We fit out neurosurgical theatres, one hospital at a time. We need a robot arm cart with a separate stand for its tracking camera. The arm holds an instrument guide on a planned path, and the surgeon passes drill, needle or electrode through it by hand.

1. 60 sets a year, at a making cost of about 38,000 euros each. You are a machine shop with two fitters. All moulds together may cost 50,000 euros.
2. A six-axis arm whose wrist reaches 700 mm from its first axis. It carries 5 kg on an ISO 9409-1-50-4-M6 tool face and returns to a pose within 0.2 mm.
3. The guide has a 4 mm bore and takes 50 N along it. It is insulated from the arm. It comes off for steam at 134 °C and goes back in the same position.
4. If the mains fails, the arm holds its pose for 10 minutes. After an emergency stop the guide sinks 1 mm at most.
5. The arm is draped, so no cable may show on it. Any joint can be exchanged on site with hand tools.
6. One 230 V outlet, 580 W, to IEC 60601-1.
7. To pass each site's doors, the cart stays within 750 mm width and 950 mm length, with screen and wheels turned any way and the arm aside. Cart, arm and stand weigh 180 kg at most.
8. One person pushes the cart by its handle with 200 N. Once parked, it must not slide under that push, nor tip under 150 N at the top of the screen, wherever the arm is. Cart and stand bear a 10° tilt with the arm drawn in.
9. The keyboard lies 750 to 950 mm above the floor. Our 21.5 inch screen (VESA 100) turns from the cart's side to the keyboard.
10. Our 0.7 kg camera has two 1/4-20 threads 40 mm apart. Its lenses stand at least 1.7 m high.

---

**What loads the arm and the cart**

1. *Load cases.* The links give 425 + 392 = 817 mm to the wrist, and the wrist adds up to 125 mm to the tool face. So 5 kg centred there asks 5 × 9.81 × 0.942 = 46 Nm of the shoulder. Links and guide add about 63 Nm by estimate: 109 Nm. A 50 N push along the guide's bore, on a lever of at most 1.05 m, adds 52 Nm instead of the 46. On the cart, 150 N at the screen's top, 1.37 m up, makes 206 Nm.

**Six joints from two sets of parts**

2. *Two joint sizes, three of each.* One size would halve the drawings. But large joints in the wrist weigh about 2.5 kg more each: 3 × 2.5 × 9.81 × 0.85 = 63 Nm more at the shoulder, or 172 Nm against a peak of 150. Small joints give 28 Nm, too little for the shoulder. With two sizes, each housing and cap is made 180 times a year, which pays for patterns and cap moulds.

3. *Strain wave gears, 101:1.* A planetary gear with 3 arc minutes of play would move the tool face 0.8 mm at 942 mm. The large motor gives 0.127 Nm/A × 17 A × 101 × 72% = 157 Nm, and the small one 0.10 × 4.5 × 101 × 62% = 28 Nm. The average ratings, which count in motion, are 87 and 11 Nm. The guide's 50 N, square to the tool, have a lever of up to 232 mm about wrist 1 and make 11.6 Nm, so in motion they may only be brief. The gear's crossed roller bearing carries the next link.

4. *Wires through the middle.* Motor shaft and gear are hollow. A fixed tube in each output flange keeps the wires off the shaft, which turns at up to 3,030 rpm. Its far end carries a magnet ring that tells which motor turn the joint is in. An optical disc gives the place within that turn, so no joint moves to find itself.

5. *Keyhole couplings.* Ten M4 or eight M3 screws stay in their threads. The next joint passes over their heads and twists home by 11° or 13°. An alignment screw sets the angle, and an open spanner reaches the heads. A PTFE band and a rubber ring cover them.

6. *Cast housings, tube links.* At 180 a year, sand-cast A356 takes the T-shaped hollow that milling would cut from a large block, and needs no costly die. Bearing, gear and stator seats are machined. The upper arm is an 86 × 3 mm tube: 150 Nm over a section modulus of 15,700 mm³ is 10 MPa.

**Holding a path when the power goes**

7. *Pin brakes, with the servos holding.* A friction brake for 150 Nm needs 1.5 Nm at the shaft: with two faces, friction 0.3 and a 25 mm radius, 100 N of spring and a ring coil to pull it. A pin that springs between the spokes of a star wheel needs only a small solenoid. The price is play: 0.42° at a large joint, 7 mm at the outstretched tool face. So the pins are only for stops.

8. *Backup supply always in line.* When the mains fails, the servos go on holding. Before an instrument enters, the controller slides the guide up to 5 mm along its path and turns it up to 1.2°, until shoulder and elbow rest against their set pins. A stop then leaves those two no play to run down.

**A guide that leaves the arm and returns**

9. *Split beyond the drape.* A hub stays on the arm. The adapter slides over its 36 mm spigot, is clocked by a 5 mm pin and drawn home by six cone-point screws. All beyond it is stainless. An acetal collar, polyamide bolts and a ceramic dowel insulate the hub over 12 mm.

10. *Bush with a flange.* The flange takes the 50 N, so the clamp only stops rattle. The bush is hardened 420, with its 4 mm bore ground.

**Narrow cart, long arm**

11. *Four electric feet.* Casters alone would keep the stance short: a front caster with its brake pedal sweeps 91 mm about its stem, and at the feet's place would stick out 45 mm in front. The front feet stand 100 mm further forward than the front casters, and the rear feet 121 mm further back than the rear casters, against a push toward the handle. They lift the wheels 10 mm clear and lock themselves without power. Their rods run in preloaded guides, so that the parked cart shifts less under the arm. Rubber pads under about 1.28 kN hold 0.5 × 1,280 = 640 N.

12. *Weight low.* Control box, backup supply and transformer stand on the 8 mm floor plate, with 4.8 kg of ballast under it. The middle and top plates have windows. Four 40 × 2 mm posts carry the top plate, and an aluminium seat takes the arm's foot.

13. *Screen and camera.* The screen's post is cranked round the shoulder's sweep. The stand's 64 × 2 mm pole rises from a ballasted 12 mm plate, and the camera pans and tilts by hand.

14. *Supply.* The inlet feeds the backup supply, then an isolating transformer, whose earthed outlets serve control box, computer, screen, fan and feet. In the arm, 48 V and the bus run from board to board. The camera's lead runs down its pole and along the floor.

**How 60 sets are made**

- Housings and elbow piece: sand-cast, with 2 mm of stock on the barrel's seats.
- Caps: moulded PC-ABS. Flat rings: pressed rubber. These take the hard moulds.
- Flanges, shafts, tubes, hubs and most guide pieces: turned or milled.
- Frame plates and ballast: laser-cut steel. The posts are clamped into the middle plate's open notches for welding.
- Deck, side and rear panels, stand base and sides: thermoformed ABS, which suits 60 a year. The deck's waist leans in without undercut, so it leaves its tool.
- Horns, base cover, stand top, pole collar, lead guards: printed PA12, without tools.
- Bought: gears, motors, encoders, solenoids, feet, casters, hinged mounts, supplies.

**How the two fitters build and service it**

1. Build each joint on the bench, from the front bearing to the board. Thread and test its lead.
2. Weld the frame. Fit casters, arm seat, heavy units and feet.
3. Fit panels, deck, handle, screen and work top.
4. Join the arm from the base out. Plug the leads, cover the couplings and close the caps.
5. Fit collar, hub and guide. Build the stand and calibrate guide against camera.
6. To exchange a joint, open the caps, unplug its leads, uncover the couplings, back out the alignment screws, loosen the coupling screws and twist.

**Against the brief**

1. Cost and moulds: not costed. Two joint sizes, sand casting, thermoforming and bought units serve them. Quotes for units, material and moulds, and the hours of machining and fitting for 60 sets, have to be summed before release.
2. Reach: met, 817 mm. Tool face: met, four M6 on a 50 mm circle round a 31.5 mm recess. 5 kg: met for short moves, where 109 Nm is under the 150 Nm peak. Repeated moves at full stretch would exceed the average 87 Nm, so the mean torque of the work cycle has to be worked out. A long hold at full stretch is to be tested for heat: the gear's friction helps it, so it asks at most 109 / 101 = 1.08 Nm of a motor rated 87 / (101 × 72%) = 1.2 Nm, but the wrist brakes' weight comes on top. Return within 0.2 mm: missed by calculation. The feet's preloaded guides leave up to 0.02 mm of play, which lets the cart shift 0.01 + 0.02 × 132 / 67 = 0.05 mm each way; plain guides with 0.1 mm would let it shift 0.25 mm. But the cart can also turn in that play. The feet stand 0.36 m from their middle and the outstretched tool face 1.2 m, so it moves 0.05 × 1.2 / 0.36 = 0.17 mm each way, or 0.33 mm in all. So the feet need ball guides preloaded until no play is left. The arm's own return is to be tested.
3. Bore: met, 4 mm. 50 N: met as a brief push: the shoulder sees 63 + 52 = 115 of its 150 Nm, and at wrist 1 the 11.6 Nm leave 16 of its 28 for the wrist's own weight. Insulation, steam and return to position: to be tested.
4. Ten minutes: met with only the guide on the arm, 150 Wh / 580 W = 15.5 minutes before losses, which may take a third together with the battery's ageing. With 5 kg it hangs on the heat test of the long hold. 1 mm after a stop: to be tested. The wrist relies on its gears' friction; wrist 1's full play of 0.65° at 251 mm would be 2.8 mm. So each wrist joint needs a friction brake instead of its pin, of 28 / 101 = 0.28 Nm at the shaft; room for it has to be found.
5. Hidden cables: met, all the arm's leads run inside its joints and tubes. Joint exchange: met, with spanner and keys; the last wrist joint is exchanged together with the tool flange, whose potted module has no plug.
6. 230 V: met. 580 W: to be tested; the units draw 350 + 120 + 35 + 14 = 519 W, and the rest is for losses. The feet's 150 W are drawn only while the arm stands still. IEC 60601-1: to be tested.
7. Width: met, 668 mm. Length: met, 845 mm with the camera's plug. Mass: to be weighed; the budget is 143 kg, but ballast and backup supply may take it past 160. Widening all three frame plates would add 0.18 × 0.74 × 23 × 7.85 = 24 kg and break the 180. So only the floor plate may widen, by 0.18 × 0.74 × 8 × 7.85 = 8 kg, and the middle plate gets mere tabs for the side panels. The wider stand adds more, so the 180 kg are still at risk: the masses of the widened cart and stand must be added up before either is released.
8. Rolling: met, about 0.03 × 1,280 = 38 N of the 200. Sliding: met by calculation, 640 N against 200, on a guessed friction; 200 / 1,280 = 0.16 would be enough. Push at the handle: to be tested, since its printed horns carry it. 150 N at the screen: missed. By estimate the parked cart keeps 210 Nm with the arm drawn in, but 128 Nm with the arm and 5 kg out sideways. Feet about 65 mm further out would cure it, but their cases would then run into the side panels. So the body must widen with all four feet, but not with the casters, by 90 mm a side: 128 + 1,280 × 0.09 = 243 Nm, at about 700 mm overall. Backward, with the arm out over the keyboard, the cart keeps about 1,280 × 0.311 − 63 − 19 = 316 Nm, as its weight acts some 311 mm before the rear feet and the 5 kg hang 0.39 m behind them. With the rear feet ahead of the rear casters it would keep only 155 Nm. The price is a shorter wheelbase: rolling, with the rear wheels turned inward, the cart keeps 1,280 × 0.158 = 202 Nm backward, against 200 × 0.81 = 162 Nm from a pull at the handle. 10° tilt: to be tested; estimates are 15° for the cart and 24° for the stand. With its wheels blocked, the stand tips under about 20 N at the camera, the price of its narrow base. A passer-by could pull it over, so its casters must stand wider; how far has to be worked out from IEC 60601-1.
9. Keyboard: met, about 840 mm. Screen: met, it swivels 90°.
10. Camera: met, its two 1/4-20 screws stand 40 mm apart, and its lenses stay above 1.8 m over the whole tilt.

The model below still lacks the wrists' friction brakes, feet without any play, the wider cart and the wider stand. I hold back its release until it has them.

design.py (build123d, millimetres) builds the pieces and their assembly, and ends with product, the parts list, where each made piece names the folder of its shop programs. Its other words: bodies: what moves as one, the first standing still; joins: how the copies of a body hold; joints: a tree, each at 0 in the pose drawn; stops: copies that meet at the end of a range; couples: gears, screws, belts and cables; springs: their two ends; cables: drawn only; order: each copy with the way it comes from, and how far; show: about six seconds of the product at work; yearly: how many are made in a year; spec: the ratings, loads, sizes and flows of such a product; drives: what moves each axis; tools: tool points with their payload. Part 1 of 5:

FILE: design.py
"""Neurosurgical robot: a six-axis arm with its instrument guide on a planning cart, and the stand of its stereo camera."""

import math
from bisect import bisect
from functools import cache
from itertools import accumulate

from build123d import *


class Sizes:
    """A named set of sizes."""

    def __init__(self, **sizes):
        self.__dict__.update(sizes)


# ---------------------------------------------------------------- arm
SHOULDER_HEIGHT, UPPER_ARM, FOREARM = 89.2, 425, 392.25
WRIST_OFFSET, WRIST_DROP, FLANGE_REACH = 109.15, 94.65, 82.3
BASE_ANGLE, SHOULDER_ANGLE, ELBOW_ANGLE, WRIST_1_ANGLE, WRIST_2_ANGLE, WRIST_3_ANGLE = 35.5, -65.5, -95, 128, 155, 0
JOINT_RANGE, JOINT_SPEED, GEAR_RATIO = 360, 180, 101

# A joint module: z runs from its coupling face toward its cap, x along its branch. Sizes inside the housing
LARGE = Sizes(
    r=58, nose=9, axis_z=67.5, branch=68.35, neck=53, blend=6, rim_z=100, top=128, crown=14, cap_wall=2.5,
    screw=4, screws=10, screw_r=50, screw_length=10, twist=11, key_d=8.6, disc=3.5, pilot_r=45, hub_z=3.5,
    gear_z=10, gear_r=55, spline_r=42.5, cup_r=31, race_z=19, web_z=36, gear_screws=12, gear_screw_r=51, gear_screw_length=25,
    output_screws=12, output_screw_r=38, output_screw_length=16, cam_width=10,
    bearing=(25, 37, 7), inner_ring=28.8, shaft_bore=19, tube=(17, 14), tube_stock=18, stator_r=47, gap_r=28, stack=(50, 66), coil=4.5,
    plate_z=72, room_r=54.2, post_r=49.5, upper_post=12, star_r=31, star_teeth=6, code_r=24, magnet_r=13.5, board_r=52.5,
    step_r=55, tube_press=0.05, seal=(22, 28, 4), boss_r=17, tube_bearing=Sizes(bearing=(17, 23, 4), inner_ring=19.4), star_hub=18, spoke=(5.5, 2.5), pin_stem=9,
    disc_spring=(34.6, 22.4, 2.5, 2.7), circlip=(21, 1.2), plug=(16, 22, 10.5), hollow_plug_r=39, branch_plug_r=26, notch_r=41, motor_plug=(12.5, 5.6, 16), motor_pins=(3.5, 1.9), wire=2.2,
    motor_r=42.5, nest_r=22, snap=Sizes(thick=1.2, shaft=24, bore=38.2), preload=150,
    amps=17, rated=87, peak=150)  # 0.127 Nm/A x 17 A x 101 x 72% = 157 Nm
SMALL = Sizes(
    r=37.5, nose=6.5, axis_z=46, branch=WRIST_DROP - 46, neck=33.5, blend=5, rim_z=70.5, top=102, crown=9, cap_wall=2,
    screw=3, screws=8, screw_r=31.5, screw_length=8, twist=13, key_d=6.8, disc=2.5, pilot_r=27.5, hub_z=2.5,
    gear_z=7.5, gear_r=35, spline_r=25, cup_r=18, race_z=13, web_z=26, gear_screws=8, gear_screw_r=32, gear_screw_length=20,
    output_screws=8, output_screw_r=21.5, output_screw_length=10, cam_width=6,
    bearing=(17, 26, 5), inner_ring=19.9, shaft_bore=11.5, tube=(10, 7), tube_stock=10.5, stator_r=27, gap_r=15.5, stack=(37, 49), coil=3.5,
    plate_z=54, room_r=34, post_r=29.5, upper_post=6, star_r=20.5, star_teeth=4, code_r=15, magnet_r=9, board_r=33,
    step_r=35.3, tube_press=0.04, seal=(14, 20, 3), boss_r=13, tube_bearing=Sizes(bearing=(10, 15, 4), inner_ring=11.8), star_hub=12.5, spoke=(3.5, 2), pin_stem=7,
    disc_spring=(23.7, 14.3, 0.8, 0.93), circlip=(13.4, 1), plug=(12.5, 9, 2), hollow_plug_r=25, branch_plug_r=19.5, notch_r=25, motor_plug=(9.9, 5.8, 15), motor_pins=(2.5, 1.2), wire=1.5,
    motor_r=24.5, nest_r=15.5, snap=Sizes(thick=1, shaft=16.2, bore=27), preload=85,
    amps=4.5, rated=11, peak=28)  # 0.10 Nm/A x 4.5 A x 101 x 62% = 28 Nm
RIM_SLANT, GASKET, GASKET_GAP, BEAD, BEAD_HEIGHT, DRAFT = 22, 2, 1.3, 1, 3.5, 0.016
PILOT, PILOT_PLAY, COUPLING_PLAY, LEAD_IN, PRESS, BEARING_PRESS, GLUE_GAP, CAST_STOCK = 2, 0.04, 0.12, 0.4, 0.02, 0.01, 0.06, 2
SPIGOT, RING_STEP, ALIGN_ANGLE, ALIGN_Z, ALIGN_SCREW, ALIGN_DOG, SCREW_WASHER = 7, 0.7, 180, -4, (4, 10), (2.5, 2), 0.5  # the point of ISO 4028 M4
BOSS, TUBE_STOP, HUB_Z, HUB_SCREW_Z, SHAFT_END, DISC_Z, DISC_THICK, MAGNET_HEIGHT = 3, 1, 12, 14.4, 16.7, 21, 0.8, 5
ENCODER_SCREW, HUB_SCREW_ANGLE, RING_SCREW_ANGLE, SLIDE_FIT = 3, 150, 270, 0.02
POST_ANGLES, LOWER_POST, POST_THREAD, BOARD_THICK, CAP_SEAT = (60, 180, 300), 24, 3, 1.6, 2.4
POST_HOLE = 3.6  # ISO 273 coarse, as the bearing plate is centred by its spigot alone
BRAKE_ANGLE, BRAKE_STROKE, STAR_LIFT, STAR_THICK, PIN_D, PIN_COLLAR, PIN_NECK = 120, 2.5, 5, 2, 5, 8, 2
SPRING_D, SPRING_WIRE, SPRING_SEAT, SPRING_FITTED, SPRING_FREE = 6.2, 0.4, 1, 3.5, 7.5
COIL_LEDGE, WEB_LIP, PLATE_SPIGOT, SPIGOT_WALL, SNAP_PLAY, SNAP_LAND, SNAP_WIDTH = 1, 1, 3.2, 1.2, 0.1, 1.6, 1.6
CAP_PAD, CAP_PAD_SHARE, CAP_PAD_DROP = 0.6, 0.8, 4
WAVE_GAP, SLIP_PLAY, RING_SLIT, RING_STRETCH = 0.8, 0.06, 2, 0.008
SOLENOID, SOLENOID_FOOT, SOLENOID_THREAD, PLUNGER_D = (11, 11, 12), 8.5, 4.6, 3.5
MOTOR_ANGLE, BRAKE_PLUG_ANGLE, HOLLOW_PLUG_ANGLE, WRIST_PLUG_ANGLE, WRIST_PLUG_R = 240, 205, 150, 38, 33
LEAD_ANGLE, LEAD_HOLE, LEAD_BORE, VH_PINS = 330, 15, 11, (3.96, 1.7, 1.5)  # JST VH: pitch, hole, and from the header's back to its pins
MOTOR_PEG = (1.34, 1.25, 1.3)  # Molex Nano-Fit 105309: its locating peg outside the row of pins and along it, and the peg's hole
GUARD = Sizes(gap=0.8, wall=1.2, height=18, arc=(195, 365), foot=1.5, foot_r=32, foot_arc=(200, 280), screws=(210, 270), plug=4, slot=8)
for j in (LARGE, SMALL):
    j.seat_r = (j.bearing[1] - BEARING_PRESS) / 2
    j.web_top = j.web_z + j.bearing[2] + WEB_LIP
    j.snap.groove = (j.web_z - j.snap.thick, j.web_z + SNAP_PLAY)
    j.nest_z = j.snap.groove[0] - SNAP_LAND
    j.plate_top = j.plate_z + j.bearing[2] + 1
    j.clip_z = j.plate_top + STAR_LIFT + STAR_THICK + j.disc_spring[3]
    j.board_z = j.plate_top + LOWER_POST
    j.board_top = j.board_z + BOARD_THICK
    j.tube_top = j.board_top + 0.5 + MAGNET_HEIGHT
    j.seal_z = j.gear_z - j.seal[2]
    j.seat_z = j.board_top + j.upper_post + CAP_SEAT
    j.pin_r = j.star_r + PIN_NECK / 2 + 0.6
    j.lead_r = j.stator_r - 4.5
    j.notch = j.plug[0] + 2
BASE_HEIGHT = SHOULDER_HEIGHT - LARGE.axis_z
STEP_BACK = LARGE.branch + WRIST_DROP - WRIST_OFFSET  # coupling face to the forearm's centre line
BASE_D, BASE_FLANGE, BASE_CIRCLE, BASE_HOLE, BASE_DOWEL, BASE_DOWEL_R = 149, 8, 132, 8.5, 8, 66
UPPER_TUBE, FOREARM_TUBE, TUBE_LAP, TUBE_FLARE = (86, 3), (75, 2.5), 20, 26
TUBE_PIN = (4, 8)
ELBOW_END, ELBOW_LAND, ELBOW_WALL, FOREARM_COLLAR = 62, 10, 4.5, 9
TOOL_FACE = FLANGE_REACH - SMALL.axis_z
TOOL_D, TOOL_STEP, TOOL_CIRCLE, TOOL_RECESS, TOOL_DOWEL = 63, 28, 50, 31.5, 6  # ISO 9409-1-50-4-M6
TOOL_SOCKET_Z, TOOL_ROOM, TOOL_MODULE = 19, 24, (40, 8)
TOOL_PAD = Sizes(r=40, flat=39, width=14, start=10, blend=6.5)

# ---------------------------------------------------------------- instrument guide, along z from the tool flange's face
COLLAR_LENGTH, ADAPTER_D, ADAPTER_LENGTH, HUB_D, HUB_FLANGE, ADAPTER_SCREWS = 12, 64, 42, 36, 6.5, 6
ADAPTER_SCREW_Z, ADAPTER_FRONT, ADAPTER_EDGE, ADAPTER_LINES, ADAPTER_LINE = 22, 12, 2.5, (14, 29), (0.6, 0.2)
ADAPTER_ROOM, HUB_GROOVE, ADAPTER_PIN, ADAPTER_PIN_AT, SHANK_PIN, SHANK_PIN_AT, SHANK_SEAT = 13, 2, (5, 18), (0, 25), (2.5, 10), (-5.4, 0), 7
SHANK_NECK, SHANK_D, NECK_LENGTH, SHANK_LENGTH, SHANK_FLAT, TANG_DEPTH = 15, 20, 19, 58, 7.5, 3
MARKER = (34, 13, 2)
MARKER_SCREWS, MARKER_HEAD = [(x, 0) for x in (-13.5, 13.5)], 4
GUIDE_REACH, HEAD_D, HEAD_THICK, TANG_WIDTH, BUSH_D, BUSH_FLANGE, BUSH_LENGTH, GUIDE_BORE = 150, 40, 14, 16, 18, 25, 40, 4
CLAMP_OFFSET, CLAMP_SEAT, SLIT, SLIT_AT = 14, 12, 0.5, 3
HINGE_SLOT, HINGE_WEB, HINGE_ARC = 4, 1.2, 22  # the slit's end is drawn out along the rim, for a web that springs back

# ---------------------------------------------------------------- cart: the arm's first axis stands at x = y = 0
CART_FRONT, CART_REAR, CART_HALF, NOSE_HALF, FRONT_HALF = 122, -638, 243, 196, 110
CART_PLAN = [(CART_FRONT, FRONT_HALF, 0), (CART_FRONT - 6, NOSE_HALF - 2, 50), (20, NOSE_HALF + 4, 110), (-70, CART_HALF, 130), (CART_REAR + 28, CART_HALF, 60), (CART_REAR, 90, 300)]
MOUND_WIDTH, CROWN_R = 116, 44
DECK_Z, MOUND, COUPLING_Z, WAIST, SHOULDER_R, DECK_WALL, PANEL_WALL, SEAM = 825, 60, 892, 10, 12.5, 3.6, 3.6, 1.5
SEAM_Z, SEAM_NOSE_Z, SEAM_KNEE, SEAM_REAR, SEAM_CORNER = 700, 790, -130, -572, 30
HEM_Z = 110
MOUNT_Z = COUPLING_Z - BASE_HEIGHT
LID_PLAN = [(-168, 205, 40), (-588, 205, 35), (-612, 70, 300)]
LID_THICK, LID_LOCK_X, FOOT_X, FOOT_D, FOOT_HOLE = 4, -585, -210, 96, 52
LID_JOINT_X, LID_JOINT, LID_SEAL = -262, (2, 0.6), 2
RIB, RIB_X = (366, 22, 6), (-290, -410, -530)
END_LEDGE_LENGTH, END_LEDGE_HOLES = 100, [(x, 0) for x in (-35, 35)]
END_LEDGES = [Pos(x, s * y) * Rot(0, 0, turn) for x, y, turn in ((-580, 90, 90), (-218, 85, 0)) for s in (-1, 1)]
END_SCREWS = [tuple((place * Pos(*hole)).position)[:2] for place in END_LEDGES for hole in END_LEDGE_HOLES]
STOP_AT, STOP_HOLE, STOP_SEAT, STOP_BEZEL = (-129, -188), 22.5, 44, (43, 1.5)  # 22 mm panel button
LEDGE, LEDGE_X, LEDGE_Y, DECK_SCREW_Y = (340, 34, 6), -370, 202, 195
DECK_SCREWS = [(LEDGE_X + x, s * DECK_SCREW_Y) for x in (-150, 0, 150) for s in (-1, 1)]
BADGE, BADGE_AT, STAND_BADGE, BADGE_GROOVE = (180, 100, 18), (-282, 476), (66, 48, 14), 3
FRONT_THICK, DOOR, DOOR_Z, DOOR_LEDGE, DOOR_THICK, LOCK_Z, LOCK_D = 6, (196, 318, 25), 489, 10, 3, 622, 16
LABEL, LABEL_THICK, LABEL_Z, CAMERA_SOCKET_AT = (98, 78, 4), 0.5, 742, (62, 300)
GRIP_D, GRIP_WALL, GRIP_HALF, GRIP_X, GRIP_BOW, GRIP_Z, GRIP_SOCKET = 26, 2, 128, -662, 24, 812, 18
TONGUE, TONGUE_HOLE, TONGUE_Y, TONGUE_SCREWS = (22, 18), 29, 180, (-580, -550)
MONITOR, MONITOR_AT, MONITOR_TILT, VESA = (528, 288, 28), (-360, -10, 1219), 12, 100  # VESA 100
MOUNT = Sizes(r=23, journal=17, bore=24, post_end=-20, foot=-55, half=12, top=16, screw_z=-38, reach=42, lug=26, ear=(11, 12, 20), pin=8, lead_y=75, stop=3, swivel=(20, 90), tilt=(8, 10))
POST_D, POST_WALL, POST_BEND, POST_CRANK, POST_NECK, VESA_PLATE = 32, 2, 64, 190, 110, (120, 4)
KEYBOARD, KEYBOARD_AT, MOUSE, MOUSE_AT = (115, 280, 6, 13), (-508, 28, 3), (56, 118, 17), (-207, -128, 4)
COVER_D, COVER_THICK, SEAT_D, SEAT_BORE = 206, 4, 160, 90
COVER_SPLIT, COVER_MAGNET, COVER_MAGNET_R = 125, (4, 3), 92
# The frame and all that stands on it
FLOOR_PLATE, MIDDLE_PLATE, TOP_PLATE, FRAME_POST = (130, 8), (640, 5), (779, 10), (40, 2)
FRAME_POSTS = [(x, s * y) for x, y in ((-550, 149), (22, 128)) for s in (-1, 1)]
POST_NOTCH, POST_VENT = 160, 20
FLOOR_WINDOWS, TOP_WINDOWS = [(130, 170, 20, (-90, 0))], [(240, 290, 25, (-405, 0))]
MIDDLE_WINDOWS = [(90, 370, 20, (-298, 0)), (130, 300, 20, (-102, 0)), *[(130, 80, 20, (-435, y)) for y in (-145, 145)]]
# The casters stand as far out as the skirt lets them. The front feet stand ahead of the arm's axis, the rear feet behind the rear casters, and the heavy units low and behind the arm.
CART_CASTERS = [(x, s * y) for x, y in ((-435, 215), (-24, 190)) for s in (-1, 1)]
CART_FEET = [(x, s * y) for x, y in ((-556, 203), (76, 148)) for s in (-1, 1)]
CART_BALLAST = (130, 236, 15, (21, 0))
# A foot draws up clear of the floor for rolling, and reaches below the wheels to lift the cart off them, on an uneven floor too
FOOT_CLEAR, FOOT_REACH = 20, 15
JACK = Sizes(d=36, nose=16, length=190, flange=(60, 6), screw_r=24, rod=22, pad=12, collar=(26, 6), guide=40, stroke=FOOT_CLEAR + FOOT_REACH)
BLOCK, BLOCK_HOLE, PEG = (30, 32, 14), 20, (6, 20)
HOOK, HOOK_LIP, HOOK_PLAY, DOOR_HOOK, TOP_HOOK, TOP_HOOK_Y = (20, 6), 11, 0.8, 100, 40, 130
SIDE_BLOCKS, END_BLOCKS = (-385, -200), (-45, 45)
CONTROL_BOX, CONTROL_X, COMPUTER, COMPUTER_X, TRANSFORMER, TRANSFORMER_X = (475, 268, 423), -240, (220, 190, 70), -470, (120, 220, 110), -557
UPS, UPS_AT, JACK_BOX, JACK_BOX_AT, PEDAL, PEDAL_AT = (300, 86, 240), (-245, 183), (160, 70, 50), (-250, -183), (130, 90, 18, 34), (-620, 400)
DATA_D, DATA_Z, SWITCH_Z, PORT_Y, PORT_PLAY = 22, 478, 443, (-36, 0, 36), 0.5
REAR_PORTS = [(size, y, z) for size, z in ((DATA_D, DATA_Z), (LOCK_D, SWITCH_Z)) for y in PORT_Y]  # USB, USB, network; floor lock's switch, pedal, power button
INLET, INLET_Z, VENT, VENT_ROWS, VENT_PITCH = (28, 48), 285, (110, 6), (330, 520), 14
FAN, FAN_HOLES = (120, 25), [(x, y) for x in (-52.5, 52.5) for y in (-52.5, 52.5)]
FAN_Z = VENT_ROWS[1] + 3 * VENT_PITCH
INLET_SCREWS = [(y, INLET_Z) for y in (-20, 20)]
SEAT_SCREW_R, CABLE_HOLE, EARTH_STUDS = 62, 30, [(-600, y) for y in (-122, 122)]
WHEEL_D, WHEEL_WIDTH, WHEEL_GAP, CASTER_TRAIL, CASTER_STEM = 100, 22, 30, 32, (12, 25)

# ---------------------------------------------------------------- camera stand, about its own centre
STAND_AT, STAND_TURN = (155, 700), 8
STAND_BODY, STAND_CORNER, STAND_PLINTH, STAND_SEAM, STAND_TOP, STAND_WALL, STAND_BADGE_Z = (266, 170), 42, 205, 843, 905, 3.2, 628
STAND_LEG, STAND_HEM, STAND_PLATE, STAND_HANDLE, STAND_HORN, PRINT_WALL, BOND = (158, 205), 120, (FLOOR_PLATE[0], 12), -172, 24, 2.5, 0.15
POLE_D, POLE_WALL, POLE_X, SLEEVE_Z, SLEEVE_LENGTH, SLEEVE_D, SLEEVE_RIBS = 64, 2, 46, 1174, 148, 70, 24
POLE_TOP, POLE_SOCKET, POLE_BORE, CAMERA, CAMERA_TILT, CAMERA_TURN = 1850, (110, 10, 50), 18, (260, 60, 55), 40, 20
SWIVEL = Sizes(flange=6, hub_r=14, yoke_z=14, tilt_z=44, ear=(11, 14, 20), cheek=26, table=(28, 60, 10), top=24)
HAND_SLOT, HAND_SLOT_Z = (84, 22, 9), 892
TRIPOD_D, TRIPOD_PITCH = 6.35, 1.27  # tripod thread 1/4-20 UNC
STAND_GROOVE, STAND_GROOVE_X, STAND_GROOVE_R = (2, 1), -91, 50
STAND_SCREWS = [(x, y) for x in (-100, 100) for y in (-55, 55)]
BALLAST_PLAN, BALLAST_THICK, BALLAST_SCREWS = [(160, 170, 15), (118, 170, 15), (92, 112, 30)], 20, [(x, y) for x in (-135, 135) for y in (-90, 90)]

PITCH = {2: 0.4, 3: 0.5, 4: 0.7, 5: 0.8, 6: 1, 8: 1.25, 12: 1.75}
CLEAR = {2: 2.4, 3: 3.4, 4: 4.5, 5: 5.5, 6: 6.6, 8: 9, 12: 13}
SUNK_HEAD = 9  # ISO 10642 M4
WIDE_WASHER, TOOTHED_WASHER = {5: (5.3, 15, 1), 6: (6.4, 18, 1.6)}, {6: (6.4, 11, 0.7), 8: (8.4, 15, 0.8)}  # ISO 7093, DIN 6797
DOG = (5.5, 2)  # the point of ISO 4028 M8
BOTTOM = (Align.CENTER, Align.CENTER, Align.MIN)


# ---------------------------------------------------------------- sketches and cutters that many pieces use
def broken(points):
    """A closed outline of (r, z) corners; a third number is that corner's chamfer."""
    out = []
    for before, here, after in zip([points[-1], *points], points, [*points[1:], points[0]]):
        for other in (before, after) if len(here) > 2 else (None,):
            step = here[2] / math.dist(here[:2], other[:2]) if other else 0
            out.append(tuple(round(here[i] + step * ((other or here)[i] - here[i]), 4) for i in (0, 1)))
    return out


def half_section(points):
    """The sketch that is revolved about z."""
    return Face(Wire.make_polygon([(r, 0, z) for r, z in broken(points)]))


def rounded_outline(corners, plane=Plane.XY):
    """A sketch from (u, v, corner radius)."""
    edges, ends = [], []
    points = [Vector(u, v) for u, v, _ in corners]
    for k, (here, corner) in enumerate(zip(points, corners)):
        a, b = (points[k - 1] - here).normalized(), (points[(k + 1) % len(points)] - here).normalized()
        half = math.acos(a.dot(b)) / 2
        ends.append([here + way * (corner[2] / math.tan(half)) for way in (a, b)])
        if corner[2]:
            edges.append(Edge.make_three_point_arc(ends[-1][0], here + (a + b).normalized() * corner[2] * (1 / math.sin(half) - 1), ends[-1][1]))
    edges += [Edge.make_line(ends[k - 1][1], ends[k][0]) for k in range(len(ends))]
    face = Face(Wire.combine(edges)[0])
    return plane * (face if face.normal_at().Z > 0 else -face)


def both_sides(corners):
    """The corners of the +y side, front to rear, and those of the other side."""
    return [*corners, *[(x, -y, r) for x, y, r in reversed(corners)]]


def inset(corners, by):
    """The same rounded outline (anticlockwise), moved inward."""
    out = []
    for k, (x, y, r) in enumerate(corners):
        here = Vector(x, y)
        a, b = (here - Vector(*corners[k - 1][:2])).normalized(), (Vector(*corners[(k + 1) % len(corners)][:2]) - here).normalized()
        moved = here + Vector(-a.Y - b.Y, a.X + b.X) * (by / (1 + a.dot(b)))
        out.append((moved.X, moved.Y, r and max(r - by * math.copysign(1, a.cross(b).Z), 2)))
    return out


def oblong(width, height, radius, at=(0, 0)):
    return [(at[0] + sx * width / 2, at[1] + sy * height / 2, radius) for sx, sy in ((1, 1), (-1, 1), (-1, -1), (1, -1))]


def polar(r, angle):
    return r * math.cos(math.radians(angle)), r * math.sin(math.radians(angle))


def circle_of(r, count, start=None):
    """Evenly spaced (x, y), by default half a pitch off the x axis."""
    return [polar(r, (180 / count if start is None else start) + 360 * k / count) for k in range(count)]


def at_height(points, z, turn=Rot(0, 0, 0)):
    return [Pos(x, y, z) * turn for x, y in points]


FLIP = Rot(180, 0, 0)


@cache
def tapped_hole(d, depth):
    """A blind thread from z = 0 down, and its core hole two pitches deeper."""
    core, end = (d - PITCH[d]) / 2, depth + 2 * PITCH[d]
    return Solid.revolve(half_section([(0, 0), (d / 2, 0), (d / 2, -depth), (core, -depth), (core, -end), (0, -end - core * 0.364)]), 360, Axis.Z)


def rod(d, z0, z1):
    return Solid.make_cylinder(d / 2, z1 - z0, Plane.XY.offset(z0))


def branch_face(j):
    """The face of a housing's branch, z outward."""
    return Pos(j.branch, 0, j.axis_z) * Rot(0, 90, 0)


def rim_plane(j, lift=0):
    """The slanted plane on which housing and cap part."""
    return Plane(Pos(0, 0, j.rim_z) * Rot(0, -RIM_SLANT, 0) * Pos(0, 0, lift))


def coupling_holes(j):
    return circle_of(j.screw_r, j.screws)


def coupling_depth(j):
    return j.screw_length - j.disc + 1.5


def keyhole(j):
    """A hole that passes the screw's head, and the arc in which its shank is twisted home."""
    with BuildSketch() as sketch:
        SlotArc(Edge.make_circle(j.screw_r, start_angle=0, end_angle=j.twist), CLEAR[j.screw])
        with Locations(polar(j.screw_r, j.twist)):
            Circle(j.key_d / 2)
    return sketch.sketch


def keyholes(j):
    one = keyhole(j).face()
    return [one.rotate(Axis.Z, (k + 0.5) * 360 / j.screws) for k in range(j.screws)]


def radial(angle, r, z):
    """A place on a round piece, z outward."""
    return Rot(0, 0, angle) * Pos(r, 0, z) * Rot(0, 90, 0)


def align_place(j):
    """Where a coupling's alignment screw crosses from the recess into the spigot."""
    return radial(ALIGN_ANGLE, j.pilot_r, ALIGN_Z)


def align_thread(j):
    return align_place(j) * rod(ALIGN_SCREW[0], -1, j.r - j.pilot_r + 2)


def align_hole(j):
    return align_place(j) * rod(ALIGN_DOG[0] + SLIDE_FIT, -4, 1)


def coupling_disc(j):
    """The spigot, the keyhole disc with the step that centres the slide ring, and the neck behind the screws' heads."""
    spigot, rim = j.pilot_r - COUPLING_PLAY / 2, j.disc - RING_STEP
    return [(spigot, -SPIGOT, 0.5), (spigot, 0), (j.r, 0, 0.3), (j.r, rim), (j.step_r, rim), (j.step_r, j.disc), (j.pilot_r, j.disc)]


# ---------------------------------------------------------------- joint modules, in two sizes
@cache
def housing_skin(j):
    """The barrel and its tapering branch, blended, and longer than the housing at each end."""
    flare = (j.r - j.neck) / j.branch
    with BuildPart() as skin:
        with Locations(Pos(0, 0, -10) * Rot(0, 0, 180)):
            Cylinder(j.r, j.top + 25, align=BOTTOM)
        with Locations(Pos(0, 0, j.axis_z) * Rot(0, 90, 0)):
            Cone(j.neck, j.r + 6 * flare, j.branch + 6, align=BOTTOM)
        fillet([e for e in skin.edges() if e.geom_type == GeomType.BSPLINE], j.blend)
    return skin.part


def housing_bore(j):
    """From the gear's seat, through the web with its bearing between a snap ring and a lip, past the coils' pocket and the stator's seat to the room under the cap."""
    seat, lip, pocket, groove, (low, high) = j.seat_r, j.bearing[1] / 2 - 1.5, j.stator_r - COIL_LEDGE, j.snap.bore / 2, j.snap.groove
    return [(0, 0), (j.gear_r + LEAD_IN, 0), (j.gear_r + LEAD_IN, j.nose), (j.gear_r, j.nose + LEAD_IN), (j.gear_r, j.web_z), (j.nest_r, j.web_z), (j.nest_r, j.nest_z), (seat, j.nest_z, LEAD_IN),
            (seat, low), (groove, low), (groove, high), (seat, high), (seat, j.web_top - WEB_LIP), (lip, j.web_top - WEB_LIP), (lip, j.web_top), (pocket, j.web_top), (pocket, j.stack[0]), (j.stator_r, j.stack[0]),
            (j.stator_r, j.plate_z, LEAD_IN), (j.room_r - 0.5, j.plate_z), (j.room_r - 0.5, j.top), (0, j.top)]


def housing_core(j):
    """The barrel's hollow as it is cast, with stock on its seats and round the coils."""
    gear, nest, eye, pocket = j.gear_r - CAST_STOCK, j.nest_r + CAST_STOCK, j.bearing[1] / 2 - 1.5 - CAST_STOCK, j.stator_r - COIL_LEDGE - CAST_STOCK
    front, floor, back = j.nest_z - CAST_STOCK, j.web_z - CAST_STOCK, j.web_top + CAST_STOCK
    return rounded_outline([(0, j.nose, 0), (gear, j.nose, 0), (gear, floor, 2.5), (nest, floor, 2.5), (nest, front, 0), (eye, front, 0), (eye, back, 0), (pocket, back, 2.5), (pocket, j.plate_z + CAST_STOCK, 0),
                            (j.room_r, j.plate_z + CAST_STOCK, 2.5), (j.room_r, j.top, 0), (0, j.top, 0)], Plane.XZ)


@cache
def branch_room(j):
    """The cored hollow of the branch, and its window into the room under the cap."""
    with BuildPart() as room:
        with Locations(Pos(0, 0, j.axis_z) * Rot(0, 90, 0)):
            Cone(j.pilot_r - 3, j.pilot_r - 1.5, j.branch + 6, align=BOTTOM)
        with Locations((0, 0, -10)):
            Cylinder(j.r + 0.5, j.plate_top + 10, align=BOTTOM, mode=Mode.SUBTRACT)
            Cylinder(j.room_r - 8, j.top + 30, align=BOTTOM, mode=Mode.SUBTRACT)
    return room.part


def gear_holes(j):
    return circle_of(j.gear_screw_r, j.gear_screws)


def gear_depth(j):
    return j.gear_screw_length - (j.web_z - j.race_z) + 1.5


def post_holes(j):
    return [polar(j.post_r, angle) for angle in POST_ANGLES]


POST_STUD, POST_DEPTH = 12, 8.5


def housing(j):
    with BuildPart() as part:
        add(housing_skin(j))
        split(bisect_by=Plane.XY.offset(j.nose), keep=Keep.TOP)
        split(bisect_by=rim_plane(j), keep=Keep.BOTTOM)
        split(bisect_by=Plane.YZ.offset(j.branch), keep=Keep.BOTTOM)
        add(branch_room(j), mode=Mode.SUBTRACT)
        revolve(housing_core(j), Axis.Z, mode=Mode.SUBTRACT)
        revolve(half_section(housing_bore(j)), Axis.Z, mode=Mode.SUBTRACT)
        with Locations(branch_face(j)):
            add(pilot_recess(j), mode=Mode.SUBTRACT)
            add(align_thread(j), mode=Mode.SUBTRACT)
            with Locations(*coupling_holes(j)):
                add(tapped_hole(j.screw, coupling_depth(j)), mode=Mode.SUBTRACT)
        with Locations(*at_height(gear_holes(j), j.web_z, FLIP)):
            add(tapped_hole(j.screw, gear_depth(j)), mode=Mode.SUBTRACT)
        with Locations(*at_height(post_holes(j), j.plate_z)):
            add(tapped_hole(POST_THREAD, POST_DEPTH), mode=Mode.SUBTRACT)
    return part.part


@cache
def pilot_recess(j):
    """The recess that centres a coupling, from z = 0 down."""
    return Solid.revolve(half_section([(0, 1), (j.pilot_r + LEAD_IN, 1), (j.pilot_r + LEAD_IN, 0), (j.pilot_r, -LEAD_IN), (j.pilot_r, -SPIGOT - 1), (0, -SPIGOT - 1)]), 360, Axis.Z)


def cap_body(j, wall):
    return Solid.revolve(rounded_outline([(0, 40, 0), (j.r + 0.6 - wall, 40, 0), (j.r - 0.8 - wall, j.top - 1 - wall, j.crown - wall), (0, j.top - wall, 0)], Plane.XZ), 360, Axis.Z)


def cap_wells(j):
    """The wells of the cap's three screws."""
    return [place * Solid.make_cone(3.3, 3.3 + 20 * DRAFT, 20) for place in at_height(post_holes(j), j.seat_z)]


def cap(j):
    with BuildPart() as bosses:
        with Locations(*at_height(post_holes(j), j.seat_z - CAP_SEAT)):
            Cone(5.4, 5.4 + 20 * DRAFT, 20, align=BOTTOM)
        add(cap_body(j, 0.5), mode=Mode.INTERSECT)
    with BuildPart() as bead:
        Cone(j.r + BEAD + j.rim_z * DRAFT, j.r + BEAD - j.rim_z * DRAFT, 2 * j.rim_z, align=BOTTOM, rotation=(0, 0, 180))
        split(bisect_by=rim_plane(j, GASKET_GAP + BEAD_HEIGHT), keep=Keep.BOTTOM)
        fillet(bead.faces().sort_by(Axis.Z)[-1].edges(), BEAD)
    with BuildPart() as pad:  # raised on the cap's tall side
        Box(2 * j.r, CAP_PAD_SHARE * j.r, j.top - j.crown - CAP_PAD_DROP, align=(Align.MAX, Align.CENTER, Align.MIN))
        add(cap_body(j, -CAP_PAD), mode=Mode.INTERSECT)
    with BuildPart() as part:
        add(cap_body(j, 0))
        add(pad.part)
        add(bead.part)
        split(bisect_by=rim_plane(j, GASKET_GAP), keep=Keep.TOP)
        add(cap_body(j, j.cap_wall), mode=Mode.SUBTRACT)
        add(bosses.part)
        add(cap_wells(j), mode=Mode.SUBTRACT)
        with Locations(*at_height(post_holes(j), j.seat_z)):
            Hole(CLEAR[POST_THREAD] / 2, CAP_SEAT + 1)
    return part.part


def cap_gasket(j):
    """Foam on the housing's rim, squeezed by a third."""
    stretch = 1 / math.cos(math.radians(RIM_SLANT))
    with BuildPart() as part:
        with BuildSketch():
            Ellipse(j.r * stretch, j.r)
            Ellipse((j.room_r + 0.6) * stretch, j.room_r + 0.6, mode=Mode.SUBTRACT)
        extrude(amount=GASKET)
    return part.part


def output_flange_profile(j):
    """As turned: the shaft seal sits in its pocket, and under it the wire tube is pressed home against a lip."""
    centring, pocket, tube, lip = j.spline_r + PILOT_PLAY / 2, j.seal[1] / 2, (j.tube[0] - j.tube_press) / 2, j.tube[1] / 2
    return [(j.spline_r, -SPIGOT), *coupling_disc(j), (j.pilot_r, j.gear_z + PILOT, 0.3), (centring, j.gear_z + PILOT, LEAD_IN), (centring, j.gear_z), (pocket, j.gear_z, LEAD_IN), (pocket, j.seal_z),
            (tube, j.seal_z, LEAD_IN), (tube, TUBE_STOP - BOSS), (lip, TUBE_STOP - BOSS), (lip, -BOSS, LEAD_IN), (j.spline_r, -BOSS)]


def output_holes(j):
    return circle_of(j.output_screw_r, j.output_screws, 0)


def output_flange(j):
    with BuildPart() as part:
        revolve(half_section(output_flange_profile(j)), Axis.Z)
        with BuildSketch(Plane.XY.offset(j.hub_z)):
            Circle(j.spline_r)
            Circle(j.boss_r, mode=Mode.SUBTRACT)
        extrude(amount=-j.hub_z - BOSS, mode=Mode.SUBTRACT)
        add(align_hole(j), mode=Mode.SUBTRACT)
        extrude(keyholes(j), j.disc, mode=Mode.SUBTRACT)
        with Locations(*at_height(output_holes(j), j.gear_z)):
            Hole(CLEAR[j.screw] / 2, j.gear_z)
    return part.part


def tube_bearing_z(j):
    return j.plate_top + DISC_Z - j.tube_bearing.bearing[2]


def wire_tube_profile(j):
    """Turned at both ends: for the output flange, and for the bearing that steadies it beside the magnet ring."""
    seat, stock, inner, foot = j.tube[0] / 2, j.tube_stock / 2, j.tube[1] / 2, TUBE_STOP - BOSS
    low, high = j.seal_z + 2, tube_bearing_z(j) - 1
    return [(inner, foot, 0.3), (seat, foot, 0.3), (seat, low), (stock, low + 0.5), (stock, high - 0.5), (seat, high), (seat, j.tube_top, 0.3), (inner, j.tube_top, 0.3)]


def slide_ring_profile(j):
    """A plain band round the step of the keyhole disc. It covers the coupling screws, and is no taller than the slot that it goes into."""
    bore, outer, foot = j.step_r + 0.05, j.r - 1.2, j.disc - RING_STEP + 0.1
    return [(bore, foot), (outer, foot), (outer, j.nose), (bore, j.nose)]


def slide_ring(j):
    """Cut open, so that it goes on after the coupling is tightened, and comes off for the spanner."""
    with BuildPart() as part:
        revolve(half_section(slide_ring_profile(j)), Axis.Z)
        with Locations((j.r, 0)):
            Box(12, RING_SLIT, 4 * j.nose, mode=Mode.SUBTRACT)
    return part.part


def flat_ring_profile(j):
    """Moulded under its seat's size and stretched on, which swells its outside by as much"""
    bore = (j.r - 1.2) * (1 - RING_STRETCH)
    return [(bore, j.disc - RING_STEP), (j.r, j.disc - RING_STEP), (j.r, j.nose), (bore, j.nose)]


def shaft_seats(j):
    """Diameters for wave generator, bearings, rotor, star wheel and encoder hub."""
    d = j.bearing[0]
    return Sizes(cam=d - 2, bearing=d + BEARING_PRESS, rotor=j.inner_ring - 0.4, star=d - 3, code=d - 4)


def motor_shaft_profile(j):
    s, bore, start, end = shaft_seats(j), j.shaft_bore / 2, j.gear_z + 1, j.plate_top + SHAFT_END
    nose, tip, hub = j.seal[0] / 2, j.seal_z + 0.7, j.plate_top + HUB_Z
    cam_end, shoulder, star = start + j.cam_width + 3, j.web_z + j.bearing[2], j.plate_top + STAR_LIFT
    cam, seat, rotor, wheel, code = (s.cam + PRESS) / 2, s.bearing / 2, s.rotor / 2, (s.star - SLIP_PLAY) / 2, s.code / 2
    rear, groove, groove_top = j.plate_z - WAVE_GAP, j.circlip[0] / 2, j.clip_z + j.circlip[1]
    snap, (low, high) = j.snap.shaft / 2, j.snap.groove
    return [(bore, tip), (nose, tip, LEAD_IN), (nose, start), (cam, start + cam - nose), (cam, cam_end), (seat, cam_end, 0.3), (seat, low), (snap, low), (snap, high), (seat, high),
            (seat, shoulder), (rotor, shoulder), (rotor, j.stack[0] - 3), (rotor + 1.5, j.stack[0] - 3),
            (rotor + 1.5, j.stack[0] - 1), (rotor, j.stack[0] - 1), (rotor, rear, 0.3), (seat, rear), (seat, star, 0.2), (wheel, star), (wheel, j.clip_z - 0.1), (groove, j.clip_z - 0.1),
            (groove, groove_top), (wheel, groove_top), (wheel, hub, 0.2), (code, hub), (code, end, 0.3), (bore, end)]


def hub_radii(j):
    """The encoder hub's bore and outside."""
    return (shaft_seats(j).code + SLIDE_FIT) / 2, shaft_seats(j).code / 2 + ENCODER_SCREW


def encoder_hub_profile(j):
    """Set on the shaft's end by a screw. It carries the code disc, and the sealed bearing in which the wire tube runs."""
    (bore, outer), seat = hub_radii(j), (j.tube_bearing.bearing[1] - BEARING_PRESS) / 2
    foot, top = j.plate_top + HUB_Z, j.plate_top + DISC_Z
    table = top - DISC_THICK
    return [(bore, foot, 0.3), (outer, foot, 0.3), (outer, table - 1.5), (j.code_r - 2, table - 1.5), (j.code_r - 2, table), (outer, table), (outer, top, 0.2),
            (seat, top, 0.3), (seat, tube_bearing_z(j)), (bore, tube_bearing_z(j))]


def hub_screw_place(j):
    return radial(HUB_SCREW_ANGLE, shaft_seats(j).code / 2 + ENCODER_SCREW, j.plate_top + HUB_SCREW_Z)


def encoder_hub(j):
    with BuildPart() as part:
        revolve(half_section(encoder_hub_profile(j)), Axis.Z)
        add(hub_screw_place(j) * rod(ENCODER_SCREW, -ENCODER_SCREW - 1, 1), mode=Mode.SUBTRACT)
    return part.part


def bearing_plate_profile(j):
    """The rear bearing slides in its seat, and a wave washer under the lip preloads both bearings. The spigot is a rim that reaches round the coils, and stands 2.5 deep in the stator's bore beyond both chamfers."""
    seat, lip, spigot, rim = j.bearing[1] / 2 + 0.015, j.bearing[1] / 2 - 1.5, j.stator_r - PILOT_PLAY / 2, j.room_r - 1
    inner, end = spigot - SPIGOT_WALL, j.plate_z - PLATE_SPIGOT
    return [(seat, j.plate_z - 1, LEAD_IN), (inner, j.plate_z - 1), (inner, end), (spigot, end, 0.3), (spigot, j.plate_z),
            (rim, j.plate_z, 0.5), (rim, j.plate_top, 0.5), (lip, j.plate_top), (lip, j.plate_top - 1), (seat, j.plate_top - 1)]


def brake_place(j):
    """On the bearing plate at the brake pin, x outward."""
    return Rot(0, 0, BRAKE_ANGLE) * Pos(j.pin_r, 0, j.plate_top)


def solenoid_holes(j):
    return [tuple((brake_place(j) * Pos(2, s * SOLENOID_FOOT)).position)[:2] for s in (-1, 1)]


def guard_holes(j):
    return [polar(j.post_r, angle) for angle in GUARD.screws if j is SMALL]


def bearing_plate(j):
    """The hole for the stator's leads passes their plug."""
    with BuildPart() as part:
        revolve(half_section(bearing_plate_profile(j)), Axis.Z)
        with Locations(*at_height(post_holes(j), j.plate_top)):
            Hole(POST_HOLE / 2)
        with Locations(*at_height(solenoid_holes(j), j.plate_top)):
            add(tapped_hole(2, SOLENOID_THREAD), mode=Mode.SUBTRACT)
        for place in at_height(guard_holes(j), j.plate_top):
            with Locations(place):
                Hole(1)
        with Locations((*polar(j.lead_r, LEAD_ANGLE), j.plate_top)):
            Hole(LEAD_HOLE / 2)
        with Locations(brake_place(j)):
            CounterBoreHole((PIN_D + 0.05) / 2, SPRING_D / 2 + 0.3, SPRING_SEAT)
    return part.part


def make_lead_guard():
    """In a wrist joint, a wall between the motor's leads and the star wheel, notched for their plug. It closes the bearing plate's hole but for a slot outside the wall."""
    j, g = SMALL, GUARD
    inner = j.star_r + g.gap
    with BuildPart() as part:
        for outer, height, (start, end) in ((inner + g.wall, g.height, g.arc), (g.foot_r, g.foot, g.foot_arc)):
            revolve(half_section([(inner, 0), (outer, 0), (outer, height), (inner, height)]).rotate(Axis.Z, start), Axis.Z, end - start)
        with Locations(polar(j.lead_r, LEAD_ANGLE)):
            add(turned([(0, -g.plug), (LEAD_HOLE / 2 - 0.2, -g.plug, 0.5), (LEAD_HOLE / 2 - 0.2, g.foot), (0, g.foot)]))
        with PolarLocations(inner + g.wall + 0.2, 1, LEAD_ANGLE):
            Box(LEAD_HOLE, g.slot, 2 * g.height, align=(Align.MIN, Align.CENTER, Align.CENTER), mode=Mode.SUBTRACT)
        with Locations(Rot(0, 0, MOTOR_ANGLE) * Pos(inner, 0, LOWER_POST - j.motor_plug[2] - 0.5)):
            Box(LEAD_HOLE, j.motor_plug[0] + 1, g.height, align=BOTTOM, mode=Mode.SUBTRACT)
        with Locations(*guard_holes(j)):
            Hole(CLEAR[2] / 2)
    return part.part


def star_wheel(j):
    """Disc springs clamp it to the shaft's shoulder. It slips at 170 to 240 Nm at a large joint (friction 0.10 to 0.14) and 36 to 50 Nm at a small one: over the peak torque, and under what gear, bearing and coupling bear.
    It is light, and its slender spokes spring when a failing supply drops the pin into it at speed."""
    root, tip = j.spoke[0] / 2, j.spoke[1] / 2
    with BuildPart() as part:
        with BuildSketch() as star:
            Circle(j.star_hub)
            with PolarLocations(0, j.star_teeth, BRAKE_ANGLE + 180 / j.star_teeth):
                Polygon((j.star_hub - 1, -root), (j.star_r, -tip), (j.star_r, tip), (j.star_hub - 1, root), align=None)
            fillet([v for v in star.vertices() if math.hypot(v.X, v.Y) > j.star_r - 1], 0.8)
            fillet([v for v in star.vertices() if math.hypot(v.X, v.Y) < j.star_hub + 0.1 and abs(v.Y) > 1e-3], 1.5)
        extrude(amount=STAR_THICK)
        Hole(shaft_seats(j).star / 2)
    return part.part


def brake_pin_profile(j):
    """Drawn released, its stem as long as the plate is thick; set, its collar stands between the star's spokes."""
    collar, neck = SPRING_FITTED - SPRING_SEAT, (PIN_NECK - 0.03) / 2
    return [(0, -j.pin_stem), (PIN_D / 2, -j.pin_stem, 0.3), (PIN_D / 2, collar), (PIN_COLLAR / 2, collar), (PIN_COLLAR / 2, STAR_LIFT - 0.5, 0.3), (neck, STAR_LIFT - 0.5), (neck, 11, 0.2), (0, 11)]


def pin_rows(j):
    """Radius, angle, poles, pitch and hole of the headers that have through pins."""
    back = j.plug[1] / 2 - VH_PINS[2]
    supply = [(j.hollow_plug_r + back, HOLLOW_PLUG_ANGLE, 4, *VH_PINS[:2]), (j.branch_plug_r - back, 0, 4, *VH_PINS[:2])]
    return [(j.motor_r, MOTOR_ANGLE, 3, *j.motor_pins), *(supply if j is LARGE else [])]

def drive_board(j):
    """It lifts off over the magnet ring, and its notch passes the plug of the lead that comes up from the branch."""
    with BuildPart() as part:
        with BuildSketch() as outline:
            Circle(j.board_r)
            with Locations((j.notch_r + 10, 0)):
                RectangleRounded(20, j.notch, 2, mode=Mode.SUBTRACT)
            Circle(j.magnet_r + 0.3, mode=Mode.SUBTRACT)
            with Locations(*post_holes(j)):
                Circle(1.6, mode=Mode.SUBTRACT)
            with Locations(polar(j.pin_r, BRAKE_ANGLE)):
                Circle(PLUNGER_D / 2 + 0.5, mode=Mode.SUBTRACT)
            for radius, angle, poles, pitch, hole in pin_rows(j):
                with PolarLocations(radius, 1, angle), GridLocations(0, pitch, 1, poles):
                    Circle(hole / 2, mode=Mode.SUBTRACT)
            if j is SMALL:
                with PolarLocations(j.motor_r, 1, MOTOR_ANGLE), Locations(MOTOR_PEG[:2]):
                    Circle(MOTOR_PEG[2] / 2, mode=Mode.SUBTRACT)
        extrude(amount=BOARD_THICK)
    return part.part


def turned(profile):
    with BuildPart() as part:
        revolve(half_section(profile), Axis.Z)
    return part.part


def make_large_housing():
    return housing(LARGE)


def make_small_housing():
    return housing(SMALL)


def make_large_cap():
    return cap(LARGE)


def make_small_cap():
    return cap(SMALL)


def make_large_cap_gasket():
    return cap_gasket(LARGE)


def make_small_cap_gasket():
    return cap_gasket(SMALL)


def make_large_output_flange():
    return output_flange(LARGE)


def make_small_output_flange():
    return output_flange(SMALL)


def make_large_wire_tube():
    return turned(wire_tube_profile(LARGE))


def make_small_wire_tube():
    return turned(wire_tube_profile(SMALL))


def make_large_slide_ring():
    return slide_ring(LARGE)


def make_small_slide_ring():
    return slide_ring(SMALL)


def make_large_flat_ring():
    return turned(flat_ring_profile(LARGE))


def make_small_flat_ring():
    return turned(flat_ring_profile(SMALL))


def make_large_motor_shaft():
    return turned(motor_shaft_profile(LARGE))


def make_small_motor_shaft():
    return turned(motor_shaft_profile(SMALL))


def make_large_bearing_plate():
    return bearing_plate(LARGE)


def make_small_bearing_plate():
    return bearing_plate(SMALL)


def make_large_star_wheel():
    return star_wheel(LARGE)


def make_small_star_wheel():
    return star_wheel(SMALL)


def make_large_drive_board():
    return drive_board(LARGE)


def make_small_drive_board():
    return drive_board(SMALL)


def make_large_encoder_hub():
    return encoder_hub(LARGE)


def make_small_encoder_hub():
    return encoder_hub(SMALL)


def make_long_brake_pin():
    return turned(brake_pin_profile(LARGE))


def make_brake_pin():
    return turned(brake_pin_profile(SMALL))


def make_brake_spring():
    return turned([(SPRING_D / 2 - SPRING_WIRE, 0), (SPRING_D / 2, 0), (SPRING_D / 2, SPRING_FITTED), (SPRING_D / 2 - SPRING_WIRE, SPRING_FITTED)])


# ---------------------------------------------------------------- the links between the modules
def base_bracket_profile():
    j, foot = LARGE, -BASE_HEIGHT
    return [(j.pilot_r, foot, 1), (BASE_D / 2, foot, 0.5), (BASE_D / 2, foot + BASE_FLANGE, 1), (j.r, foot + BASE_FLANGE), (j.r, 0, 0.3), (j.pilot_r, 0, LEAD_IN)]


BASE_BOLTS, BASE_DOWELS = circle_of(BASE_CIRCLE / 2, 4), circle_of(BASE_DOWEL_R, 2)


def make_base_bracket():
    with BuildPart() as part:
        revolve(half_section(base_bracket_profile()), Axis.Z)
        add(align_thread(LARGE), mode=Mode.SUBTRACT)
        with Locations(*coupling_holes(LARGE)):
            add(tapped_hole(LARGE.screw, coupling_depth(LARGE)), mode=Mode.SUBTRACT)
        with Locations(*BASE_BOLTS):
            Hole(BASE_HOLE / 2)
        with Locations(*BASE_DOWELS):
            Hole(BASE_DOWEL / 2 + 0.01)
    return part.part


def keyhole_end(j, bore):
    """A keyhole disc, and a groove for the screws' heads that is as wide as a joint's, for the same open spanner and the same rings."""
    return [(bore, -SPIGOT, 0.5), *coupling_disc(j), (j.pilot_r, j.nose), (j.r, j.nose)]


def pin_place(tube, z, angle=0):
    """The pin that clocks and secures a bonded lap, on the tube's outside."""
    return radial(angle, tube[0] / 2, z)


def pin_hole(place, over):
    return place * rod(TUBE_PIN[0] + over, -TUBE_PIN[1] - 1, 1)


def tube_flange_profile():
    """It flares down to the tube, into which it is bonded."""
    j, tube = LARGE, UPPER_TUBE[0] / 2
    lap = tube - UPPER_TUBE[1] - 0.1
    return [*keyhole_end(j, lap - 3), (j.r, j.nose + 1.5), (tube + 5, j.nose + 8), (tube, TUBE_FLARE), (lap, TUBE_FLARE), (lap, TUBE_FLARE + TUBE_LAP, 1), (lap - 3, TUBE_FLARE + TUBE_LAP, 1)]


FLANGE_PIN, FOREARM_PIN, ELBOW_PIN = pin_place(UPPER_TUBE, TUBE_FLARE + TUBE_LAP / 2), pin_place(FOREARM_TUBE, FOREARM_COLLAR + TUBE_LAP / 2), pin_place(FOREARM_TUBE, TUBE_LAP / 2, 180)


def make_tube_flange():
    with BuildPart() as part:
        revolve(half_section(tube_flange_profile()), Axis.Z)
        extrude(keyholes(LARGE), LARGE.disc, mode=Mode.SUBTRACT)
        add([align_place(LARGE) * rod(ALIGN_DOG[0] + SLIDE_FIT, -10, 1), pin_hole(FLANGE_PIN, SLIDE_FIT)], mode=Mode.SUBTRACT)
    return part.part


def tube_profile(size, length):
    outer, inner = size[0] / 2, size[0] / 2 - size[1]
    return [(inner, 0, 0.5), (outer, 0, 0.5), (outer, length, 0.5), (inner, length, 0.5)]


UPPER_TUBE_LENGTH = UPPER_ARM - 2 * LARGE.branch - 2 * TUBE_FLARE
FOREARM_TUBE_LENGTH = FOREARM - SMALL.branch - ELBOW_END - FOREARM_COLLAR
FOREARM_LAP_R = FOREARM_TUBE[0] / 2 - FOREARM_TUBE[1] - 0.1


def tube_pins(size, length):
    return [pin_place(size, z) for z in (TUBE_LAP / 2, length - TUBE_LAP / 2)]


def link_tube(size, length):
    """Its two pin holes lie in one line, and set the link's axes parallel."""
    with BuildPart() as part:
        revolve(half_section(tube_profile(size, length)), Axis.Z)
        add([pin_hole(place, -PRESS) for place in tube_pins(size, length)], mode=Mode.SUBTRACT)
    return part.part


def make_upper_arm_tube():
    return link_tube(UPPER_TUBE, UPPER_TUBE_LENGTH)


def make_forearm_tube():
    return link_tube(FOREARM_TUBE, FOREARM_TUBE_LENGTH)


def elbow_sections(wall):
    """Circles that fan through a quarter turn, from the coupling face to the forearm, between a tight inner and a full outer curve."""
    r, tube, end = LARGE.r, FOREARM_TUBE[0] / 2, ELBOW_END - 2
    spans = [((r, 0, z), (-r, 0, z)) for z in (4, -2)]
    for c, s in [polar(1, angle) for angle in range(15, 90, 15)]:
        spans.append(((end - (end - r) * c, 0, -2 - (STEP_BACK - tube - 2) * s), (end - (end + r) * c ** 0.9, 0, -2 - (STEP_BACK + tube - 2) * s ** 0.9)))
    spans += [((x, 0, tube - STEP_BACK), (x, 0, -tube - STEP_BACK)) for x in (end, ELBOW_END + 3)]
    spans = [(Vector(inner), Vector(inner) - Vector(outer)) for inner, outer in spans]
    return [Plane(inner - across / 2, across, across.cross(Vector(0, 1, 0))) * Wire.make_circle(across.length / 2 - wall) for inner, across in spans]


ELBOW_SPIGOT = Pos(ELBOW_END, 0, -STEP_BACK) * Rot(0, 90, 0)


@cache
def elbow_skin():
    return Solid.make_loft(elbow_sections(0))


@cache
def elbow_room():
    """The cored hollow; it narrows behind the coupling face, where the threads are, and in the spigot."""
    with BuildPart() as room:
        add(Solid.make_loft(elbow_sections(ELBOW_WALL)))
        split(bisect_by=Plane.XY.offset(-ELBOW_LAND - 3), keep=Keep.BOTTOM)
        split(bisect_by=Plane.YZ.offset(ELBOW_END - 5), keep=Keep.BOTTOM)
        with Locations((0, 0, -ELBOW_LAND - 6)):
            Cone(LARGE.pilot_r - 2.5, LARGE.pilot_r - 1.5, ELBOW_LAND + 12, align=BOTTOM)
        with Locations(ELBOW_SPIGOT * Pos(0, 0, -6)):
            Cylinder(FOREARM_LAP_R - ELBOW_WALL, TUBE_LAP + 12, align=BOTTOM)
    return room.part


def make_elbow_counterpart():
    with BuildPart() as part:
        add(elbow_skin())
        split(bisect_by=Plane.XY, keep=Keep.BOTTOM)
        split(bisect_by=Plane.YZ.offset(ELBOW_END), keep=Keep.BOTTOM)
        with Locations(ELBOW_SPIGOT):
            add(turned([(0, 0), (FOREARM_LAP_R, 0), (FOREARM_LAP_R, TUBE_LAP, 1), (0, TUBE_LAP)]))
        add(elbow_room(), mode=Mode.SUBTRACT)
        add(pilot_recess(LARGE), mode=Mode.SUBTRACT)
        add([align_thread(LARGE), pin_hole(ELBOW_SPIGOT * ELBOW_PIN, SLIDE_FIT)], mode=Mode.SUBTRACT)
        with Locations(*coupling_holes(LARGE)):
            add(tapped_hole(LARGE.screw, coupling_depth(LARGE)), mode=Mode.SUBTRACT)
    return part.part


def forearm_flange_profile():
    """Bonded into the tube; the first wrist joint is twisted onto it, and comes off like the others."""
    bore, end = SMALL.pilot_r - 3, FOREARM_COLLAR + TUBE_LAP
    return [*keyhole_end(SMALL, bore), (SMALL.r, FOREARM_COLLAR), (FOREARM_LAP_R, FOREARM_COLLAR), (FOREARM_LAP_R, end, 1), (FOREARM_LAP_R - 3, end), (FOREARM_LAP_R - 3, FOREARM_COLLAR + 2), (bore, FOREARM_COLLAR + 2)]


def make_forearm_flange():
    with BuildPart() as part:
        revolve(half_section(forearm_flange_profile()), Axis.Z)
        extrude(keyholes(SMALL), SMALL.disc, mode=Mode.SUBTRACT)
        add([align_hole(SMALL), pin_hole(FOREARM_PIN, SLIDE_FIT)], mode=Mode.SUBTRACT)
    return part.part


def tool_flange_profile():
    """z = 0 is the coupling face, and the tool's face looks toward -z."""
    j, face = SMALL, -TOOL_FACE
    return [(0, face + 6), (TOOL_RECESS / 2, face + 6), (TOOL_RECESS / 2, face, 0.5), (TOOL_D / 2, face, 0.8), (TOOL_D / 2, -TOOL_STEP - 2), (j.r - 2, -TOOL_STEP - 2), (j.r, -TOOL_STEP),
            (j.r, 0, 0.3), (j.pilot_r, 0, LEAD_IN), (j.pilot_r, -TOOL_ROOM), (0, -TOOL_ROOM)]


TOOL_BOLTS, TOOL_DOWEL_AT = circle_of(TOOL_CIRCLE / 2, 4), (-TOOL_CIRCLE / 2, 0)
TOOL_SOCKET_AT = Pos(-TOOL_PAD.flat, 0, -TOOL_SOCKET_Z) * Rot(0, -90, 0)


def tool_pad_outline():
    """The flange's round, with the flat pad on which the socket stands."""
    with BuildSketch() as sketch:
        Circle(SMALL.r)
        Rectangle(TOOL_PAD.flat, TOOL_PAD.width, align=(Align.MAX, Align.CENTER))
        for side in (-1, 1):
            Polygon(*[(0, 0), (-TOOL_PAD.flat, side * TOOL_PAD.width / 2), (-TOOL_PAD.flat / 2, side * (TOOL_PAD.width + TOOL_PAD.flat) / 2)][::-side], align=None)
        fillet([v for v in sketch.vertices() if -TOOL_PAD.flat + 0.1 < v.X < -SMALL.r / 2 and abs(v.Y) > 1], TOOL_PAD.blend)
    return sketch.sketch


def make_tool_flange():
    with BuildPart() as part:
        revolve(half_section(tool_flange_profile()), Axis.Z)
        with BuildSketch(Plane.XY.offset(-TOOL_PAD.start)):
            add(tool_pad_outline())
            Circle(SMALL.pilot_r + 1, mode=Mode.SUBTRACT)
        extrude(amount=TOOL_PAD.start - TOOL_STEP)
        add(align_thread(SMALL), mode=Mode.SUBTRACT)
        with Locations(*coupling_holes(SMALL)):
            add(tapped_hole(SMALL.screw, coupling_depth(SMALL)), mode=Mode.SUBTRACT)
        with Locations(*at_height(TOOL_BOLTS, -TOOL_FACE, FLIP)):
            add(tapped_hole(6, 8), mode=Mode.SUBTRACT)
        with Locations(*at_height([TOOL_DOWEL_AT], -TOOL_FACE, FLIP)):
            add(rod(TOOL_DOWEL, -7, 0), mode=Mode.SUBTRACT)
        with Locations(TOOL_SOCKET_AT):
            add(rod(8, -14, 0), mode=Mode.SUBTRACT)
    return part.part


# ---------------------------------------------------------------- instrument guide
def collar_profile():
    """The sterile drape ends on it. With its plastic bolts and ceramic dowel it insulates the guide from the arm over 12 mm. A spigot at the back, a recess in front."""
    spigot = TOOL_RECESS / 2 - 0.03
    return [(0, -4), (spigot, -4, 0.5), (spigot, 0), (TOOL_D / 2, 0, 0.3), (TOOL_D / 2, COLLAR_LENGTH, 0.3), (TOOL_RECESS / 2, COLLAR_LENGTH, 0.5), (TOOL_RECESS / 2, COLLAR_LENGTH - 4), (0, COLLAR_LENGTH - 4)]


def make_drape_collar():
    with BuildPart() as part:
        revolve(half_section(collar_profile()), Axis.Z)
        with Locations(*TOOL_BOLTS):
            Hole(CLEAR[6] / 2)
        with Locations(TOOL_DOWEL_AT):
            Hole(TOOL_DOWEL / 2 + 0.01)
    return part.part
